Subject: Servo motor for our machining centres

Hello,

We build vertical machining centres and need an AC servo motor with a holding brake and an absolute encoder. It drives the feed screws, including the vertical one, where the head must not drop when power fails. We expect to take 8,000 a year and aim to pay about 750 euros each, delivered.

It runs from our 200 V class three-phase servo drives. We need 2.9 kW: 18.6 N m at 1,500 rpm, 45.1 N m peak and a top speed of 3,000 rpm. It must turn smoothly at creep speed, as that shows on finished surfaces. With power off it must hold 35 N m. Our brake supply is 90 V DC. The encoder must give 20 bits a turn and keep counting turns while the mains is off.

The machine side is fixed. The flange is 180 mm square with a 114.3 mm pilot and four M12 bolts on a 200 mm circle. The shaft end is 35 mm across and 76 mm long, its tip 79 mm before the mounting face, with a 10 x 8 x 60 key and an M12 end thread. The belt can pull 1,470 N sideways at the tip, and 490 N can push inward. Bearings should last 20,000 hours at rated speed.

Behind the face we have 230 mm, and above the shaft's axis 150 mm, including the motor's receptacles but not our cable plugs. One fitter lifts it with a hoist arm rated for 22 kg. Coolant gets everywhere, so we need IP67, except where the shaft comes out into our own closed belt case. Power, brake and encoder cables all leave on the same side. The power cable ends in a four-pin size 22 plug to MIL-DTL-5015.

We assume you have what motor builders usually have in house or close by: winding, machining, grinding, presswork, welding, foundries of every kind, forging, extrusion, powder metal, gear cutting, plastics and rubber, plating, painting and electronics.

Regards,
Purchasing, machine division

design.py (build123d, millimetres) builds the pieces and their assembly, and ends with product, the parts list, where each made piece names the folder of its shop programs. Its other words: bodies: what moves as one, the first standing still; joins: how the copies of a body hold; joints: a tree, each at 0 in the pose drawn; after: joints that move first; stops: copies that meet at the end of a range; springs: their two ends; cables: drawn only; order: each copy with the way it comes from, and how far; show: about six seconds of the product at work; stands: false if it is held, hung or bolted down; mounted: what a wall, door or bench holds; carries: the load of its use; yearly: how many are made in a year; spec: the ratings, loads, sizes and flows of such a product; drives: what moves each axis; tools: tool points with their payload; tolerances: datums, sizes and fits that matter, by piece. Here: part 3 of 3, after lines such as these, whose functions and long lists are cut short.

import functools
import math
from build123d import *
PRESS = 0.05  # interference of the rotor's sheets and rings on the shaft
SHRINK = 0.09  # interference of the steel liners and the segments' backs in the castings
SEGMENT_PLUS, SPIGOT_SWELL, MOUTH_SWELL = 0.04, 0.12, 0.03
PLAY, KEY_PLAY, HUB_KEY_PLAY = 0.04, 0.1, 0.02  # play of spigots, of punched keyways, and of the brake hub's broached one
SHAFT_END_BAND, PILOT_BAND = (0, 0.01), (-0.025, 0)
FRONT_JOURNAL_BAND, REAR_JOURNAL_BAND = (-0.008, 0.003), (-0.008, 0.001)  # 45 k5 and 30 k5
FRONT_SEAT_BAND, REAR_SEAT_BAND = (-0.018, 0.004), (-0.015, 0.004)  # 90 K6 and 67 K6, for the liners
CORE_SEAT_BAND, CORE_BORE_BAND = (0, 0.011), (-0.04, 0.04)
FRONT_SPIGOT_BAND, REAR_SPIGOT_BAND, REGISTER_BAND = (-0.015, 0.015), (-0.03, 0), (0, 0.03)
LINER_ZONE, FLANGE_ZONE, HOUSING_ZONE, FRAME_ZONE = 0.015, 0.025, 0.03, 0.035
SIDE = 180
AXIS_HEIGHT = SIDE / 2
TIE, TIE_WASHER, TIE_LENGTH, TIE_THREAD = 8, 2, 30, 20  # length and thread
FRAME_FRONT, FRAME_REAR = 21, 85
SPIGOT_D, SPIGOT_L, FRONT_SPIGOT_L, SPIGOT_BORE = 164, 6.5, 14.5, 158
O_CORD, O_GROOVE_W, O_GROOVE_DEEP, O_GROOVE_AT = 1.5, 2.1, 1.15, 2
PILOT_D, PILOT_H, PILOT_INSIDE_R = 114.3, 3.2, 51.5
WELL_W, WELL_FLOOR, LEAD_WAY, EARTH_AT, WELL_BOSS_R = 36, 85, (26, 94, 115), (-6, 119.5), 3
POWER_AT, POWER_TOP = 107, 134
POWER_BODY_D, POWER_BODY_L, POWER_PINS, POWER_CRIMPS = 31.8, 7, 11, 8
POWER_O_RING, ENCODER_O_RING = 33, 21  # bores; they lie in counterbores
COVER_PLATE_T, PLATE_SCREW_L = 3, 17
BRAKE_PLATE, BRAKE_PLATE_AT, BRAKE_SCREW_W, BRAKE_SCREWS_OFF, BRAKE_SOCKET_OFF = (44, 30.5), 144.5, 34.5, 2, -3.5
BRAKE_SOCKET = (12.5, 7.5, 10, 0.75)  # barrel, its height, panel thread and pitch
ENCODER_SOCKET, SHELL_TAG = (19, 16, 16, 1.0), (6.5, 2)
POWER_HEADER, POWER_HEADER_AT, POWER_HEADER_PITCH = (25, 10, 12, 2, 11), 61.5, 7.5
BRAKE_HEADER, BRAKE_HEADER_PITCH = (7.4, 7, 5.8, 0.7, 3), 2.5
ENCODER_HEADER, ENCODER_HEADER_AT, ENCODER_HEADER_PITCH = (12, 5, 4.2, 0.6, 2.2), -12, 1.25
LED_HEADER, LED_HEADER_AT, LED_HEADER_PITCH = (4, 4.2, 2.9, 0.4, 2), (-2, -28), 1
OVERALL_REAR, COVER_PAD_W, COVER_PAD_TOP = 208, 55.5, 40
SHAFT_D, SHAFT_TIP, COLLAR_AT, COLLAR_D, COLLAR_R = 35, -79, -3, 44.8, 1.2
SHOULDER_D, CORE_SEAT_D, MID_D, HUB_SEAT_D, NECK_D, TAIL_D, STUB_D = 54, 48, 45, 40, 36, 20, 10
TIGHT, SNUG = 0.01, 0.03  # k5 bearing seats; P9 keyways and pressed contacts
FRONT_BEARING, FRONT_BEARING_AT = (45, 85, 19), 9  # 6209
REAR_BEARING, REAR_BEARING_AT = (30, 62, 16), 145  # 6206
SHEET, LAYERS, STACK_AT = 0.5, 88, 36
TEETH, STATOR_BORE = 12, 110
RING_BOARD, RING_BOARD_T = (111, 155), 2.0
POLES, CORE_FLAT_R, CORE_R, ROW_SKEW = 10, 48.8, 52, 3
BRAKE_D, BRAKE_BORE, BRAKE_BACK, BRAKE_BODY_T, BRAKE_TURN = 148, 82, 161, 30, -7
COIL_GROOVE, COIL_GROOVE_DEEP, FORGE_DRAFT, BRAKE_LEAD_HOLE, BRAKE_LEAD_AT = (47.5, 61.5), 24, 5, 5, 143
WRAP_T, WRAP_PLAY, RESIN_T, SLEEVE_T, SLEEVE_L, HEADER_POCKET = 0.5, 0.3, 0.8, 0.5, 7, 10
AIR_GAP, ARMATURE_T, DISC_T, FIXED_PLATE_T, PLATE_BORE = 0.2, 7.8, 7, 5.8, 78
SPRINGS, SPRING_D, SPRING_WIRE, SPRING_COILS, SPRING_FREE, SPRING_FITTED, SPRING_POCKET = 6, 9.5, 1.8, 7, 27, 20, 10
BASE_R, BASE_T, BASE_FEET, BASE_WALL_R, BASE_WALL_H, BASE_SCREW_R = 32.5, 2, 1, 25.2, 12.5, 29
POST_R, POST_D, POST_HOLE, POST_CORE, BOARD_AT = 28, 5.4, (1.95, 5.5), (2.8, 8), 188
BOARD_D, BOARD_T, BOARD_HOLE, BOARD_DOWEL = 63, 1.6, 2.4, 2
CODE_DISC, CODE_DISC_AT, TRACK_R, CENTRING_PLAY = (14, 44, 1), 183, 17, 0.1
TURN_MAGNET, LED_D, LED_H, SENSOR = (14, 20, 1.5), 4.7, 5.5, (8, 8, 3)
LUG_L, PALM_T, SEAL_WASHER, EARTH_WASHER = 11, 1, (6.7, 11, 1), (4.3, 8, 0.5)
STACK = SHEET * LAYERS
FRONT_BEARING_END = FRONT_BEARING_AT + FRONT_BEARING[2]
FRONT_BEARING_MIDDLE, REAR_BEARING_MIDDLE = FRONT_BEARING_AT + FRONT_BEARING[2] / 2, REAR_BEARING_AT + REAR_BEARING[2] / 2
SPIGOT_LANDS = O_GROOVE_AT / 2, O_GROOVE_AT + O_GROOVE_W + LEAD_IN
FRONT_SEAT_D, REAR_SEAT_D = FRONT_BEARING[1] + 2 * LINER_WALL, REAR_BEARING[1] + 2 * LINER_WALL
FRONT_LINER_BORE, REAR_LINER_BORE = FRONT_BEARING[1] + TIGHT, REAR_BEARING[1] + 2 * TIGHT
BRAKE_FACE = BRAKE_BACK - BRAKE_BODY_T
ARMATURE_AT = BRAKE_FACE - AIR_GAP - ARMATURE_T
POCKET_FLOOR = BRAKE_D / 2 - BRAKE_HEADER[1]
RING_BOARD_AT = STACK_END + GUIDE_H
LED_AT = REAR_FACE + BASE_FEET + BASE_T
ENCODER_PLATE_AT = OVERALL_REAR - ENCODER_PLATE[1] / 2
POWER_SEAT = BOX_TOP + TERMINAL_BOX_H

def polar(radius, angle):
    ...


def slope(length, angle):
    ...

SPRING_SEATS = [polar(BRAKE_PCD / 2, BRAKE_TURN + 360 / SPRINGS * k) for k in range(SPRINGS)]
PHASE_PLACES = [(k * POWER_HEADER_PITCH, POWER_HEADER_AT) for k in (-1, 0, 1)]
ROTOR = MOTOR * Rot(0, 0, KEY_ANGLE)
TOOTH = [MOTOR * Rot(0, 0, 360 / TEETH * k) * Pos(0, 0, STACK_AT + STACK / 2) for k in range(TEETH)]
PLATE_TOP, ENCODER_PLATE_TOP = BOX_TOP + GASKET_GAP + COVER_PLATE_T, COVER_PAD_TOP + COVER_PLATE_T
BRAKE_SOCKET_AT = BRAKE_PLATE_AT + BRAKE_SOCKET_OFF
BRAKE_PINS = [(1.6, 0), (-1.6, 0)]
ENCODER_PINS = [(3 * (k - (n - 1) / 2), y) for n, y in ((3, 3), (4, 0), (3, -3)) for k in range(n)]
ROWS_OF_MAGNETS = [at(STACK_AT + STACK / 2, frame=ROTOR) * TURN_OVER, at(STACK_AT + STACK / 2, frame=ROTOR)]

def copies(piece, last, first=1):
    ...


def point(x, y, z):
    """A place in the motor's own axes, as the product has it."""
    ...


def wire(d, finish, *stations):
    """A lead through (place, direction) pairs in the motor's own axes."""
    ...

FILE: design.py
def in_well(x, high, z, heading, climb):
    along_x, along_z = polar(1, heading)
    return (x, WELL_FLOOR + high, POWER_AT + z), (along_x, slope(1, climb), along_z)


def made(name, material, finish, **more):
    return {name: {"folder": name.lower().replace(" ", "_"), "material": material, "finish": finish, **more}}


def bought(name, sold_as, finish, material=None, grams=None, **more):
    return {name: {"bought": sold_as, "finish": finish, **({"material": material, "grams": grams} if material else {}), **more}}


def panel_thread(socket, male):
    top = 0 if male else COVER_PLATE_T
    off = -BRAKE_SOCKET_OFF if socket == BRAKE_SOCKET and not male else 0
    return [{"male": male, "d": socket[2], "pitch": socket[3], "from": [0, off, top], "to": [0, off, top - COVER_PLATE_T - male]}]


def limits(d, z, size, **more):
    """The tolerance of a round seat, d across at this level."""
    return {"at": [d / 2, 0, z], "size": size, **more}


FRONT, REAR, ABOVE, BELOW = [-1, 0, 0], [1, 0, 0], [0, 0, 1], [0, 0, -1]


def put(what, way=None, travel=30, **more):
    return {"put": [what] if isinstance(what, str) else what, **({"from": way, "travel": travel} if way else {}), **more}


def outward(place, across=(0, 1, 0)):
    return [round(v, 6) for v in (place * Pos(*across)).position - place.position]


def segment_sheets(k):
    return copies("Stator lamination", LAYERS * (k + 1), LAYERS * k + 1)


def segment(k):
    """One tooth is stacked, insulated and wound by itself."""
    first, *others = segment_sheets(k)
    return {"group": f"segment {k + 1}", "steps": [
        put(first), *[put(sheet, REAR, 10) for sheet in others],
        put(f"Slot liner-{2 * k + 1}", outward(TOOTH[k], (-1, 0, 0))), put(f"Slot liner-{2 * k + 2}", outward(TOOTH[k], (1, 0, 0))),
        put(f"Tooth insulator-{2 * k + 1}", FRONT), put(f"Tooth insulator-{2 * k + 2}", REAR), put(f"Coil-{k + 1}", in_place="wound")]}


ROTOR_SHEETS, MAGNETS = copies("Rotor lamination", LAYERS), copies("Magnet", 2 * POLES)
KEY_WAY = outward(ROTOR)
BOARD_TOP, PIN, POWER_LEAD = BOARD_AT + BOARD_T, POWER_PINS / 2, 2.9
UP, DOWN, BACK, FORE, RIGHT, LEFT = (0, 1, 0), (0, -1, 0), (0, 0, 1), (0, 0, -1), (1, 0, 0), (-1, 0, 0)
CRIMPS = [(u * PIN, POWER_SEAT - POWER_CRIMPS, POWER_AT - v * PIN) for u, v in ((1, 1), (1, -1), (-1, -1), (-1, 1))]
POWER_ENDS = [*[((x, y + POWER_HEADER[1] / 2 + POWER_HEADER[4], RING_BOARD_AT + RING_BOARD_T + POWER_HEADER[2] / 2), UP) for x, y in PHASE_PLACES],
              ((EARTH_AT[0] + LUG_L, WELL_FLOOR + 2.6, EARTH_AT[1]), RIGHT)]
# The receptacle is seated with a twist, which coils its leads in the well: x, height and z from the middle of the floor, heading and climb
POWER_COILS = [[(-11.5, 1.5, 0, 125, 25), (-10, 6.5, 12, 45, 10), (4, 9.5, 12, -40, 0), (7.5, 10.5, 0.5, -100, 20)],
               [(-6.5, 2.5, -6.5, 185, 25), (-15, 6.5, -1, 110, 15), (-10.5, 9.5, 10.5, 30, 5), (-1.5, 10, 10.5, -30, 5)],
               [(7, 3, -8.5, -100, 40), (0, 8, -15, 195, 5), (-12, 8.5, -8, 105, 5), (-11, 9.5, -0.5, 60, 15)],
               [(12, 3, 9.5, -45, 5), (14.5, 5, -4, -115, 20), (4.5, 8.5, -9.5, 175, 0), (-1, 10, -8, 155, 30)]]
BRAKE_PLUG_TOP, LED_PLUG_END = BRAKE_D / 2 + BRAKE_HEADER[4], LED_HEADER_AT[0] + LED_HEADER[1] / 2 + LED_HEADER[4]
# The encoder's leads: (y, height over the board, direction) from the plug on
ENCODER_FOLD = [(ENCODER_HEADER_AT - ENCODER_HEADER[1] / 2 - ENCODER_HEADER[4], 2, DOWN), (-23, 8, BACK), (-17, 14, UP), (16, 14, UP), (19, 11, FORE), (16, 8, DOWN), (-2, 8, DOWN), (-5, 5, FORE), (-2, 2, UP),
                (14, 2.5, UP)]
ENCODER_TAILS = ENCODER_PLATE_TOP - COVER_PLATE_T - 4
# The jumper from pin 10 to the shell's tag hangs in a half circle
JUMPER_FROM, JUMPER_TO = (Vector(u, ENCODER_TAILS, ENCODER_PLATE_AT - v) for u, v in (ENCODER_PINS[9], SHELL_TAG))
JUMPER_SPAN = JUMPER_TO - JUMPER_FROM
JUMPER_LOW = JUMPER_FROM + (JUMPER_SPAN + Vector(DOWN) * JUMPER_SPAN.length) / 2
POWER_UNIT = "sealed box receptacle MIL-DTL-5015 22-22P, 4 crimp pins, 46 A, 500 V"
HEADER_UNIT, PLUG_UNIT = (f"keyed {kind}, 3 poles at 7.5, 600 V, 35 A, 70 A peak, 150 C" for kind in ("board header, side entry", "crimp plug with latch"))
FRONT_UNIT, REAR_UNIT = "sealed ball bearing 6209-2RS C3, 45 x 85 x 19", "sealed ball bearing 6206-2RS C3, 30 x 62 x 16"

product = {
    "name": "AC servo motor 2.9 kW with brake and absolute encoder",
    "yearly": 8000,
    "pieces": {
        # The castings' joint faces, the mounting face and the pilot are masked, and stay bare
        **made("Front flange", "aluminium A356", "black paint"),
        **made("Frame", "aluminium A380", "black paint"),
        **made("Rear housing", "aluminium A380", "black paint"),
        **made("Encoder cover", "aluminium A380", "black paint"),
        **made("Terminal box", "aluminium A380", "black paint"),
        **made("Brake plate", "aluminium A380", "black paint", threads=panel_thread(BRAKE_SOCKET, False)),
        **made("Encoder plate", "aluminium 5052-H32", "black paint", threads=panel_thread(ENCODER_SOCKET, False)),
        **made("Box gasket", "rubber NBR", "black rubber"),
        **made("Brake plate gasket", "rubber NBR", "black rubber"),
        **made("Cover gasket", "rubber NBR", "black rubber"),
        **made("Shaft", "steel C45", "steel"),
        **made("Rotor lamination", "electrical steel M400-50A", "steel"),
        **made("Balance ring", "stainless steel 304", "stainless steel"),
        **made("Front liner", "mild steel S235", "steel"),
        **made("Rear liner", "mild steel S235", "steel"),
        **made("Bearing keeper", "steel DC01", "zinc steel"),
        **made("Stator lamination", "electrical steel M400-50A", "steel"),
        **made("Slot liner", "PET", "#e8e0c0 plastic"),
        **made("Tooth insulator", "PBT-GF30 V0", "#e6dcc0 plastic"),
        **made("Connection board", "FR4", "green"),
        **made("Brake body", "mild steel S235", "zinc steel"),
        **made("Brake spring", "spring steel", "steel"),

        **made("Armature", "mild steel S235", "nickel"),
        **made("Fixed plate", "mild steel S235", "nickel"),
        **made("Brake spacer", "free-cutting steel 11SMnPb30", "zinc steel"),
        **made("Friction disc", "structural steel S355", "steel"),
        **made("Brake hub", "sintered steel", "steel"),
        **made("Encoder base", "PPS-GF40", "black plastic"),
        **made("Encoder hub", "aluminium 6061-T6", "aluminium"),
        **made("Encoder board", "FR4", "green"),
        **bought("Coil", "enamelled copper winding wire 1.5 mm, class F, 7.2 m", "copper", "copper", 114),
        **bought("Brake coil", "self-bonding enamelled copper winding wire 0.23 mm, class F, 1060 m: 90 V, 18.5 W", "copper", "copper", 395),
        **bought("Brake coil wrap", "glass cloth insulating tape, class F, 2.5 kV a layer", "white plastic", "glass fibre tape", 16),
        **bought("Brake potting", "epoxy potting resin, class F", "black plastic", "epoxy resin", 13),
        **bought("Lead sleeve", "varnished glass fibre sleeving 4 x 0.5, class F, 4 kV", "white plastic", "glass fibre", 0.1),
        **bought("Brake lining", "moulded brake lining 123 x 97 x 2, static friction 0.35 to 0.45 dry on steel, 250 C", "#4a3826 plastic", "phenolic friction material", 17),
        **bought("Magnet", "NdFeB loaf magnet N48SH 28 x 22 x 5", "nickel", "neodymium", 19),
        **bought("Magnet band", "glass fibre and epoxy banding tape", "#d8c890 plastic", "glass fibre tape", 11),
        **bought("Front bearing outer ring", FRONT_UNIT, "steel", "bearing steel 100Cr6", 275),
        **bought("Front bearing inner ring", FRONT_UNIT, "steel", "bearing steel 100Cr6", 135),
        **bought("Rear bearing outer ring", REAR_UNIT, "steel", "bearing steel 100Cr6", 135),
        **bought("Rear bearing inner ring", REAR_UNIT, "steel", "bearing steel 100Cr6", 65),
        **bought("Wave washer", "wave spring washer for bearing 6206, 61.6 x 52.3 x 0.7, free height 4.5, 120 N at 2.8", "bright steel", "spring steel", 4.6),
        **bought("Bearing circlip", "shaft circlip DIN 471 45 x 1.75, groove 42.5 x 1.85", "blackened steel", "spring steel", 7.2, flexible=True),
        **bought("Hub circlip", "shaft circlip DIN 471 40 x 1.75, groove 37.5 x 1.85", "blackened steel", "spring steel", 6, flexible=True),
        **bought("Output key", "square-ended parallel key DIN6885 B 10 x 8 x 60, steel C45", "steel", "steel C45", 37),
        **bought("Core key", "round-ended key 8 x 7 x 40 to DIN 6885 A", "steel", "steel C45", 17),
        **bought("Hub key", "round-ended key 8 x 7 x 18 to DIN 6885 A", "steel", "steel C45", 7),
        **bought("O-ring", "O-ring 160 x 1.5, NBR 70", "black rubber", "rubber NBR", 1.1),
        **bought("Power O-ring", f"O-ring {POWER_O_RING} x {O_CORD}, NBR 70", "black rubber", "rubber NBR", 0.24),
        **bought("Encoder O-ring", f"O-ring {ENCODER_O_RING} x {O_CORD}, NBR 70", "black rubber", "rubber NBR", 0.16),
        **bought("Stator pin", "dowel pin ISO 8734 6 m6 x 8", "steel", "bearing steel 100Cr6", 1.7),
        **bought("Dowel", "dowel pin ISO 8734 8 m6 x 14", "steel", "bearing steel 100Cr6", 5.4),
        **bought("Clocking pin", "dowel pin ISO 8734 2 m6 x 6", "steel", "bearing steel 100Cr6", 0.15),
        **bought("Warning label", "self-adhesive polyester label 41 x 19.5", "white plastic", "PET", 0.1),
        **bought("Rating label", "self-adhesive polyester label 41 x 28", "white plastic", "PET", 0.15),
        **bought("Code disc", "chrome-on-glass absolute code disc 44 x 14 x 1", "clear", "glass", 3.4),
        **bought("Turn magnet", "ring magnet 20 x 14 x 1.5, magnetised across, neodymium", "nickel", "neodymium", 1.8),
        **bought("Encoder LED", "collimated infrared LED 850 nm, TO-46, 1.5 V 20 mA, 0.03 W", "gold", "steel and glass", 0.3),
        **bought("Photo sensor", "photodiode array with grating and 20-bit interpolator, 3.3 V 15 mA", "black plastic", "ceramic and glass", 0.4),
        **bought("Encoder header", "board header JST GH, 7 pins, side entry, 1 A", "white plastic", "PA6", 0.3),
        **bought("Encoder plug", "crimp plug JST GH, 7 pins, 1 A", "white plastic", "PA6", 0.15),
        **bought("LED header", "board header JST SH, 2 pins, side entry, 1 A", "white plastic", "PA6", 0.05),
        **bought("LED plug", "crimp plug JST SH, 2 pins, 1 A", "white plastic", "PA6", 0.03),
        **bought("Brake header", "keyed header, 2 pins at 2.5, 250 V 3 A, 150 C", "white plastic", "PPS-GF40", 0.4),
        **bought("Brake plug", "keyed crimp plug with latch, 2 pins at 2.5, 250 V 3 A, 150 C", "white plastic", "PPS-GF40", 0.3),
        **bought("Power header", HEADER_UNIT, "black plastic", "PPS-GF40", 3.4),
        **bought("Power header pin", HEADER_UNIT, "silver", "copper", 0.4),
        **bought("Power plug", PLUG_UNIT, "black plastic", "PPS-GF40", 3.6),
        **bought("Power plug contact", PLUG_UNIT, "silver", "copper", 1.6),
        **bought("Power receptacle shell", POWER_UNIT, "black paint", "aluminium", 26),
        **bought("Power receptacle insert", POWER_UNIT, "dark grey plastic", "phenolic", 12),
        **bought("Power receptacle contact", POWER_UNIT, "silver", "copper", 3),
        **bought("Brake receptacle", "round panel receptacle, 2 pins, 250 V 4 A, IP67, with its panel seal", "black paint", "zinc", 6, threads=panel_thread(BRAKE_SOCKET, True)),
        **bought("Encoder receptacle", "round panel receptacle, size 10, 10 pins, 3 A, IP67, with its panel seal and a solder tag on its shell", "nickel", "zinc", 16, threads=panel_thread(ENCODER_SOCKET, True)),
        **bought("Earth lug", "bare ring terminal 4 mm2, M4", "tin", "copper", 1.4),
        **bought("Earth washer", "serrated lock washer M4, DIN 6798 A, 4.3 x 8 x 0.5", "zinc steel", "zinc steel", 0.14),
        **bought("Earth screw", "ISO7045 M4x6", "zinc steel"),
        **bought("Tie screw", f"ISO4762 M{TIE}x{TIE_LENGTH}", "blackened steel"),
        **bought("Tie washer", "spring lock washer M8, DIN 7980, square section, 8.1 x 12.7 x 2", "blackened steel", "spring steel", 1.1),
        **bought("Keeper screw", "ISO7380 M4x12", "blackened steel"),
        **bought("Spacer screw", "ISO7380 M6x30", "blackened steel"),
        **bought("Brake bolt", "ISO4762 M6x20", "blackened steel"),
        **bought("Sealing washer", "bonded seal M6, 6.7 x 11 x 1, nitrile, 400 bar", "blackened steel", "zinc steel", 0.35),
        **bought("Base screw", "ISO7045 M3x8", "zinc steel"),
        **bought("Hub screw", "ISO7380 M4x10", "zinc steel"),
        **bought("Board screw", "TAPPING 2.2x6.5", "zinc steel"),
        **bought("Cover screw", "ISO4762 M4x12", "blackened steel"),
        **bought("Small washer", "spring lock washer M3, DIN 7980, square section, 3.1 x 5.6 x 1", "zinc steel", "zinc steel", 0.1),
        **bought("Power screw", "ISO7045 M3x20", "zinc steel"),
        **bought("Plate screw", "ISO7045 M3x10", "zinc steel"),
    },
    # The friction disc turns with the rotor, but floats along its spline, so that both faces run free
    "bodies": {
        "stator": ["Front flange-1"],
        "rotor": ["Shaft-1", "Output key-1", "Core key-1", "Hub key-1", *ROTOR_SHEETS, *MAGNETS, "Magnet band-1", *copies("Balance ring", 2), "Front bearing inner ring-1", "Rear bearing inner ring-1",
                  "Bearing circlip-1", "Hub circlip-1", "Brake hub-1", "Friction disc-1", *copies("Brake lining", 2), "Clocking pin-1", "Encoder hub-1", "Code disc-1", "Turn magnet-1", "Hub screw-1"],
        "armature": ["Armature-1"],
    },
    "joins": [
        *[[name, "Shaft-1", "press"] for name in ("Output key-1", "Core key-1", "Hub key-1", "Clocking pin-1", *copies("Balance ring", 2), *ROTOR_SHEETS, "Front bearing inner ring-1", "Rear bearing inner ring-1")],
        # The liners are shrunk in; the stator pins are pressed in, and sealed with wicking sealant once the frame has cooled on the stator; each machine screw without a lock washer has thread-locking compound
        ["Front liner-1", "Front flange-1", "press"], ["Rear liner-1", "Rear housing-1", "press"], *[[name, "Frame-1", "press"] for name in (*copies("Dowel", 2), *copies("Stator pin", 2))],
        # The sheets carry a bonding varnish
        *[[a, b, "glue"] for stack in (ROTOR_SHEETS, *map(segment_sheets, range(TEETH))) for a, b in zip(stack, stack[1:])],
        # Each magnet is bonded to all the sheets of its row
        *[[name, ROTOR_SHEETS[LAYERS // 4 + LAYERS // 2 * (k // POLES)], "glue"] for k, name in enumerate(MAGNETS)], *[["Magnet band-1", name, "glue"] for name in MAGNETS],
        *[[f"Coil-{k + 1}", f"{piece}-{2 * k + n}", "glue"] for k in range(TEETH) for piece in ("Tooth insulator", "Slot liner") for n in (1, 2)],  # by the impregnating varnish
        *[[name, "Connection board-1", "solder"] for name in (*copies("Coil", TEETH), *copies("Power header pin", 3))],
        ["Brake coil wrap-1", "Brake coil-1", "glue"], ["Brake potting-1", "Brake coil wrap-1", "glue"],
        *[[name, "Brake body-1", "glue"] for name in ("Brake potting-1", "Lead sleeve-1", "Brake header-1")],  # by the potting resin
        *[[name, "Friction disc-1", "glue"] for name in copies("Brake lining", 2)],  # bonded hot, in a press
        ["Code disc-1", "Encoder hub-1", "glue"], ["Turn magnet-1", "Encoder hub-1", "glue"], ["Encoder LED-1", "Encoder base-1", "glue"],
        *[[name, "Encoder board-1", "solder"] for name in ("Photo sensor-1", "Encoder header-1", "LED header-1")],
        *[[f"{name} plug-1", f"{name} header-1", "press"] for name in ("Power", "Brake", "Encoder", "LED")],  # they latch, and come out by hand
        *[[name, "Power receptacle insert-1", "press"] for name in ("Power receptacle shell-1", *copies("Power receptacle contact", 4))],
        ["Warning label-1", "Frame-1", "glue"], ["Rating label-1", "Frame-1", "glue"],
    ],
    "joints": [
        # The brake's coil works this slide, in or out; it is no controlled axis and so has no drive
        {"name": "brake", "type": "slide", "on": "stator", "moves": "armature", "at": point(0, 0, ARMATURE_AT), "axis": REAR, "range": [0, AIR_GAP]},
        {"name": "shaft", "type": "hinge", "on": "stator", "moves": "rotor", "at": point(0, 0, FRONT_BEARING_AT), "axis": FRONT, "after": {"brake": AIR_GAP}},
    ],
    "stops": [{"joint": "brake", "at": 0, "between": ["Armature-1", "Brake lining-2"]}, {"joint": "brake", "at": AIR_GAP, "between": ["Armature-1", "Brake body-1"]}],
    "springs": [{"copy": f"Brake spring-{k + 1}", "from": ["armature", point(*p, BRAKE_FACE - AIR_GAP)], "to": ["stator", point(*p, BRAKE_FACE - AIR_GAP + SPRING_FITTED)]} for k, p in enumerate(SPRING_SEATS)],
    "drives": [
        {"joint": "shaft", "by": ["Coil-1", "Magnet-1"], "rated": 18.6, "peak": 45.1, "speed": 18000, "brake": True},  # by all coils and magnets, direct; the torques hold to 1500 rpm and fall toward the top speed
    ],
    "tools": [{"on": "Shaft-1", "at": point(0, 0, SHAFT_TIP), "payload_kg": 150}],  # a motor has no payload: this is its rated side load of 1470 N
    # Motor:   3 x 200 V from the servo drive, 23.8 A rated and 56 A peak. Power receptacle A, B, C (U, V, W) -> three ETFE leads of 3.5 mm2 -> plug -> header -> connection board -> coils -> star point.
    #          U, V, W in turn drive the shaft anticlockwise, seen from the load.
    # Earth:   power receptacle D -> lead of 3.5 mm2 -> lug on a bare spot of the rear housing, under its own screw. The other castings and both plates bear on bare faces.
    # Brake:   90 V DC, 0.21 A, from a relay and rectifier that the drive switches. Brake receptacle 1, 2 -> two leads -> plug -> header -> sleeved ends of the brake coil.
    # Encoder: 5 V, 65 mA at most from the drive, and 3.6 V, 10 uA from the battery in its cable. Encoder receptacle 4, 9, 6, 5 (supplies), 1, 2 (data), 10 (frame earth) -> plug -> J1.
    #          Pin 10, which takes the cable's screen, also goes -> jumper -> the receptacle's shell -> plate -> cover -> rear housing.
    # LED:     16 mA from the encoder board's J2 -> plug -> two leads.
    # The drive stands in the cabinet, with the fuses, the overload trip and the safe torque off input for the stop button.
    # Each receptacle is wired on the bench, with slack enough to lie aside while its plug goes in. The power leads, 53 to 66 long, reach neither the rotor nor a bare coil end.
    "cables": [
        *[wire(POWER_LEAD, f"{colour} plastic", start, *[in_well(*s) for s in stations], (crimp, UP)) for colour, start, stations, crimp in zip(("red", "white", "blue", "green"), POWER_ENDS, POWER_COILS, CRIMPS)],
        *[wire(1.4, "yellow plastic", ((side, POCKET_FLOOR - SLEEVE_L - 0.5, BRAKE_LEAD_AT), UP), ((side, POCKET_FLOOR, BRAKE_LEAD_AT), UP)) for side in (1, -1)],
        *[wire(1.4, "yellow plastic", ((side * BRAKE_HEADER_PITCH / 2, BRAKE_PLUG_TOP, BRAKE_LEAD_AT), UP), ((x, 86, BRAKE_LEAD_AT + 1), UP),
               ((side * 7, 91.5, BRAKE_LEAD_AT + 1), (side, 0, 0)), ((side * 12.5, 86, BRAKE_LEAD_AT), DOWN), ((side * 7, 80.5, BRAKE_SOCKET_AT), (-side, 0, 0)), ((x, 86, BRAKE_SOCKET_AT), UP),
               ((x, PLATE_TOP - COVER_PLATE_T - 4, BRAKE_SOCKET_AT), UP)) for x, _ in BRAKE_PINS for side in [math.copysign(1, x)]],
        *[wire(0.9, f"{colour} plastic", *[((x, y, BOARD_TOP + z), way) for y, z, way in ENCODER_FOLD], ((ENCODER_PINS[pin][0], ENCODER_TAILS, ENCODER_PLATE_AT - ENCODER_PINS[pin][1]), UP))
          for k, (colour, pin) in enumerate((("red", 3), ("light blue", 0), ("white", 1), ("grey", 4), ("black", 8), ("orange", 5), ("green", 9))) for x in [(k - 3) * ENCODER_HEADER_PITCH]],
        wire(0.9, "green plastic", (JUMPER_FROM, DOWN), (JUMPER_LOW, tuple(JUMPER_SPAN.normalized())), (JUMPER_TO, UP)),
        *[wire(0.6, "orange plastic", ((off, -TRACK_R - LED_D, LED_AT + 0.5), DOWN), ((off, -BASE_WALL_R, LED_AT + 0.5), DOWN), ((3, y, LED_AT + 1.5), (1, 0, 0.5)), ((7, y, BOARD_AT - 6), BACK),
               ((LED_PLUG_END, y, BOARD_AT - LED_HEADER[2] / 2), LEFT)) for off in (LED_HEADER_PITCH / 2, -LED_HEADER_PITCH / 2) for y in [LED_HEADER_AT[1] - 0.5 + off]],
    ],
    "order": [
        {"group": "rotor", "steps": [
            {"group": "core", "steps": [put(ROTOR_SHEETS[0]), *[put(sheet, REAR, 10) for sheet in ROTOR_SHEETS[1:]]]},
            put("Shaft-1"), put("Clocking pin-1", REAR), put("Balance ring-1", REAR, 160), put("Core key-1", KEY_WAY), put("@core", REAR, 160), put("Balance ring-2", REAR, 120),
            *[put(name, outward(ROWS_OF_MAGNETS[k // POLES] * Rot(0, 0, ROW_SKEW / 2 + 360 / POLES * k))) for k, name in enumerate(MAGNETS)], put("Magnet band-1", in_place="wound"),
            # The shaft stands on its collar in the press's anvil, and a sleeve pushes the rear bearing on by its inner ring
            put("Hub key-1", KEY_WAY), put("Brake hub-1", REAR, 80), put("Hub circlip-1", REAR, 60), put(["Rear bearing outer ring-1", "Rear bearing inner ring-1"], REAR, 45)]},
        {"group": "wound frame", "steps": [
            {"group": "wiring ring", "steps": [put("Connection board-1"), put(["Power header-1", *copies("Power header pin", 3)], REAR)]},
            {"group": "stator", "steps": [*[step for k in range(TEETH) for step in (segment(k), put(f"@segment {k + 1}", REAR if k else None, 80))], put("@wiring ring", REAR)]},
            # A mandrel in the bore holds the cold ring round while the frame, at 180 C, is shrunk over it, 0.24 tight. That fit alone holds the segments.
            # It draws the pins' holes oval, so their sealant goes on afterwards.
            put("Frame-1"), put(copies("Stator pin", 2), BELOW), put("@stator", FRONT, 100), put("Dowel-1", FRONT), put("Dowel-2", REAR), put("O-ring-2", REAR)]},
        # The bonded linings are ground to the thickness that sets the air gap
        {"group": "lined disc", "steps": [put("Friction disc-1"), put("Brake lining-1", FRONT), put("Brake lining-2", REAR)]},
        {"group": "wrapped coil", "steps": [put("Brake coil-1"), put("Brake coil wrap-1", in_place="wound")]},
        {"group": "brake", "steps": [
            put("Brake body-1"), put("@wrapped coil", FRONT, 40), put("Lead sleeve-1", ABOVE), put("Brake header-1", ABOVE), put("Brake potting-1", in_place="poured"),
            put(copies("Brake spring", SPRINGS), FRONT), put("Armature-1", FRONT), put(copies("Brake spacer", 3), FRONT), put("@lined disc", FRONT), put("Fixed plate-1", FRONT),
            put(copies("Spacer screw", 3), FRONT, 40)]},
        {"group": "rear end", "steps": [
            put("Rear housing-1"), put("Rear liner-1", FRONT, 100), put("Wave washer-1", FRONT, 100), put("@brake", FRONT, 100), put(copies("Sealing washer", 4), REAR), put(copies("Brake bolt", 4), REAR)]},
        # The hub turns on a master cone under a camera, and the disc is pushed within its play until its track runs true to 0.002, with its zero at the pin's hole; then the glue is cured
        {"group": "code wheel", "steps": [put("Encoder hub-1"), put("Code disc-1", REAR), put("Turn magnet-1", REAR)]},
        {"group": "reader", "steps": [put("Encoder board-1"), put("Photo sensor-1", FRONT), put("LED header-1", FRONT), put("Encoder header-1", REAR)]},
        {"group": "encoder inlet", "steps": [put("Encoder plate-1"), put("Encoder receptacle-1", ABOVE)]},
        {"group": "cover", "steps": [put("Encoder cover-1"), put("Encoder O-ring-1", ABOVE), put("@encoder inlet", ABOVE), put(copies("Small washer", 12, 9), ABOVE), put(copies("Plate screw", 8, 5), ABOVE)]},
        {"group": "brake inlet", "steps": [put("Brake plate-1"), put("Brake receptacle-1", ABOVE)]},
        put("Front flange-1"), put("Front liner-1", REAR), put(["Front bearing outer ring-1", "Front bearing inner ring-1"], REAR), put("Bearing keeper-1", REAR), put(copies("Keeper screw", 3), REAR),
        # An anvil through the seal bore backs the front bearing's inner ring, and the ram pushes on the shaft's shoulder behind the rear bearing, so no ball carries the force
        put("O-ring-1", REAR), put("@rotor", REAR, 130), put("Bearing circlip-1", FRONT, 100),
        put("@wound frame", REAR, 180), put(copies("Tie washer", 4), FRONT), put(copies("Tie screw", 4), FRONT, 45),
        # No lead hangs on either half. Grease holds the wave washer, the line's own plug in the brake's header lifts the armature, the chamfers centre the disc, and the shaft is turned until the spline slips in.
        put("@rear end", REAR, 110), put(copies("Tie washer", 8, 5), REAR, 90), put(copies("Tie screw", 8, 5), REAR, 110),
        put("Encoder base-1", REAR), put(copies("Base screw", 3), REAR), put("Encoder LED-1", REAR), put("@code wheel", REAR), put("Hub screw-1", REAR), put("@reader", REAR), put(copies("Board screw", 3), REAR),
        put("LED plug-1", path=[[0, 4, 0], [0, 0, -20]]), put("Cover gasket-1", REAR, 40), put("Encoder plug-1", path=[[0, 0, -4.5], [20, 0, 0]]), put("@cover", REAR, 40), put(copies("Cover screw", 4), REAR, 50),
        # Gaskets, box and O-ring hang on their receptacles' leads while the plugs and the earth lug go in
        put("Brake plug-1", ABOVE, 40), put("Brake plate gasket-1", ABOVE), put("@brake inlet", ABOVE),
        put(["Power plug-1", *copies("Power plug contact", 3)], ABOVE, 50), put("Earth lug-1", ABOVE), put("Earth washer-1", ABOVE), put("Earth screw-1", ABOVE),
        put("Box gasket-1", ABOVE), put("Terminal box-1", ABOVE), put("Power O-ring-1", ABOVE),
        put(["Power receptacle shell-1", "Power receptacle insert-1", *copies("Power receptacle contact", 4)], ABOVE, 40),
        put(copies("Small washer", 8), ABOVE), put(copies("Power screw", 4), ABOVE, 45), put(copies("Plate screw", 4), ABOVE),
        # On test the motor turns against a master encoder; the processor stores its zero's angle to the magnets, and the error that is left in each turn
        put("Output key-1", KEY_WAY), put("Warning label-1", [0, -1, 0]), put("Rating label-1", ABOVE),
    ],
    "show": [
        {"move": {"brake": AIR_GAP}, "seconds": 0.4}, {"move": {"shaft": 90}, "seconds": 0.6}, {"move": {"shaft": 180}, "seconds": 0.6},
        {"move": {"shaft": 900}, "seconds": 2.2, "steady": True}, {"move": {"shaft": 0}, "seconds": 2}, {"move": {"brake": 0}, "seconds": 0.4},
    ],
    "tolerances": {
        "Shaft": {"datums": [[(FRONT_BEARING[0] + SHOULDER_D) / 4, 0, FRONT_BEARING_END], [(FRONT_BEARING[0] + TIGHT) / 2, 0, FRONT_BEARING_MIDDLE]], "features": [
            limits(SHAFT_D, SHAFT_TIP / 2, SHAFT_END_BAND), limits(CORE_SEAT_D, STACK_AT + STACK / 2, CORE_SEAT_BAND),
            limits(FRONT_BEARING[0] + TIGHT, FRONT_BEARING_MIDDLE, FRONT_JOURNAL_BAND), limits(REAR_BEARING[0] + TIGHT, REAR_BEARING_MIDDLE, REAR_JOURNAL_BAND)]},
        "Rotor lamination": {"features": [limits(CORE_SEAT_D - PRESS, SHEET / 2, CORE_BORE_BAND)]},
        "Front flange": {"features": [
            limits(FRONT_SEAT_D, FRONT_BEARING_MIDDLE, FRONT_SEAT_BAND), limits(PILOT_D, -PILOT_H / 2, PILOT_BAND, position=FLANGE_ZONE),
            *[limits(SPIGOT_D - PLAY + MOUTH_SWELL, FRAME_FRONT + z, FRONT_SPIGOT_BAND, position=FLANGE_ZONE) for z in SPIGOT_LANDS]]},
        "Frame": {"features": [
            limits(SPIGOT_D, STACK_AT, REGISTER_BAND), *[limits(SPIGOT_D - PLAY - SPIGOT_SWELL, FRAME_REAR + z, REAR_SPIGOT_BAND, position=FRAME_ZONE) for z in SPIGOT_LANDS]]},
        "Rear housing": {"features": [
            limits(SPIGOT_D, FRAME_REAR + SPIGOT_L / 2, REGISTER_BAND, position=HOUSING_ZONE), limits(REAR_SEAT_D, REAR_BEARING_MIDDLE, REAR_SEAT_BAND, position=HOUSING_ZONE)]},
        **{name: {"features": [limits(seat + SHRINK, bearing[2] / 2, "js5"), limits(bore, bearing[2] / 2, "JS6", position=LINER_ZONE)]}
           for name, seat, bore, bearing in (("Front liner", FRONT_SEAT_D, FRONT_LINER_BORE, FRONT_BEARING), ("Rear liner", REAR_SEAT_D, REAR_LINER_BORE, REAR_BEARING))},
    },
    "stands": False,
    "mounted": ["Front flange-1"],
    "carries": [{"on": ["Shaft-1"], "newtons": 1470}],
    "spec": {
        "size": [OVERALL_REAR - SHAFT_TIP, SIDE, AXIS_HEIGHT + POWER_TOP], "grams": 19500, "volts": 200, "watts": 2900, "ip": 67,  # except where the shaft comes out, as this version has no oil seal
        "mates": [["Front flange-1", "PCD 200"], ["Shaft-1", "M12"]],
        "loads": [{"on": "Shaft-1", "newtons": 490, "way": REAR, "at": point(0, 0, SHAFT_TIP)}, {"joint": "shaft", "newton_metres": 45.1}],
    },
}
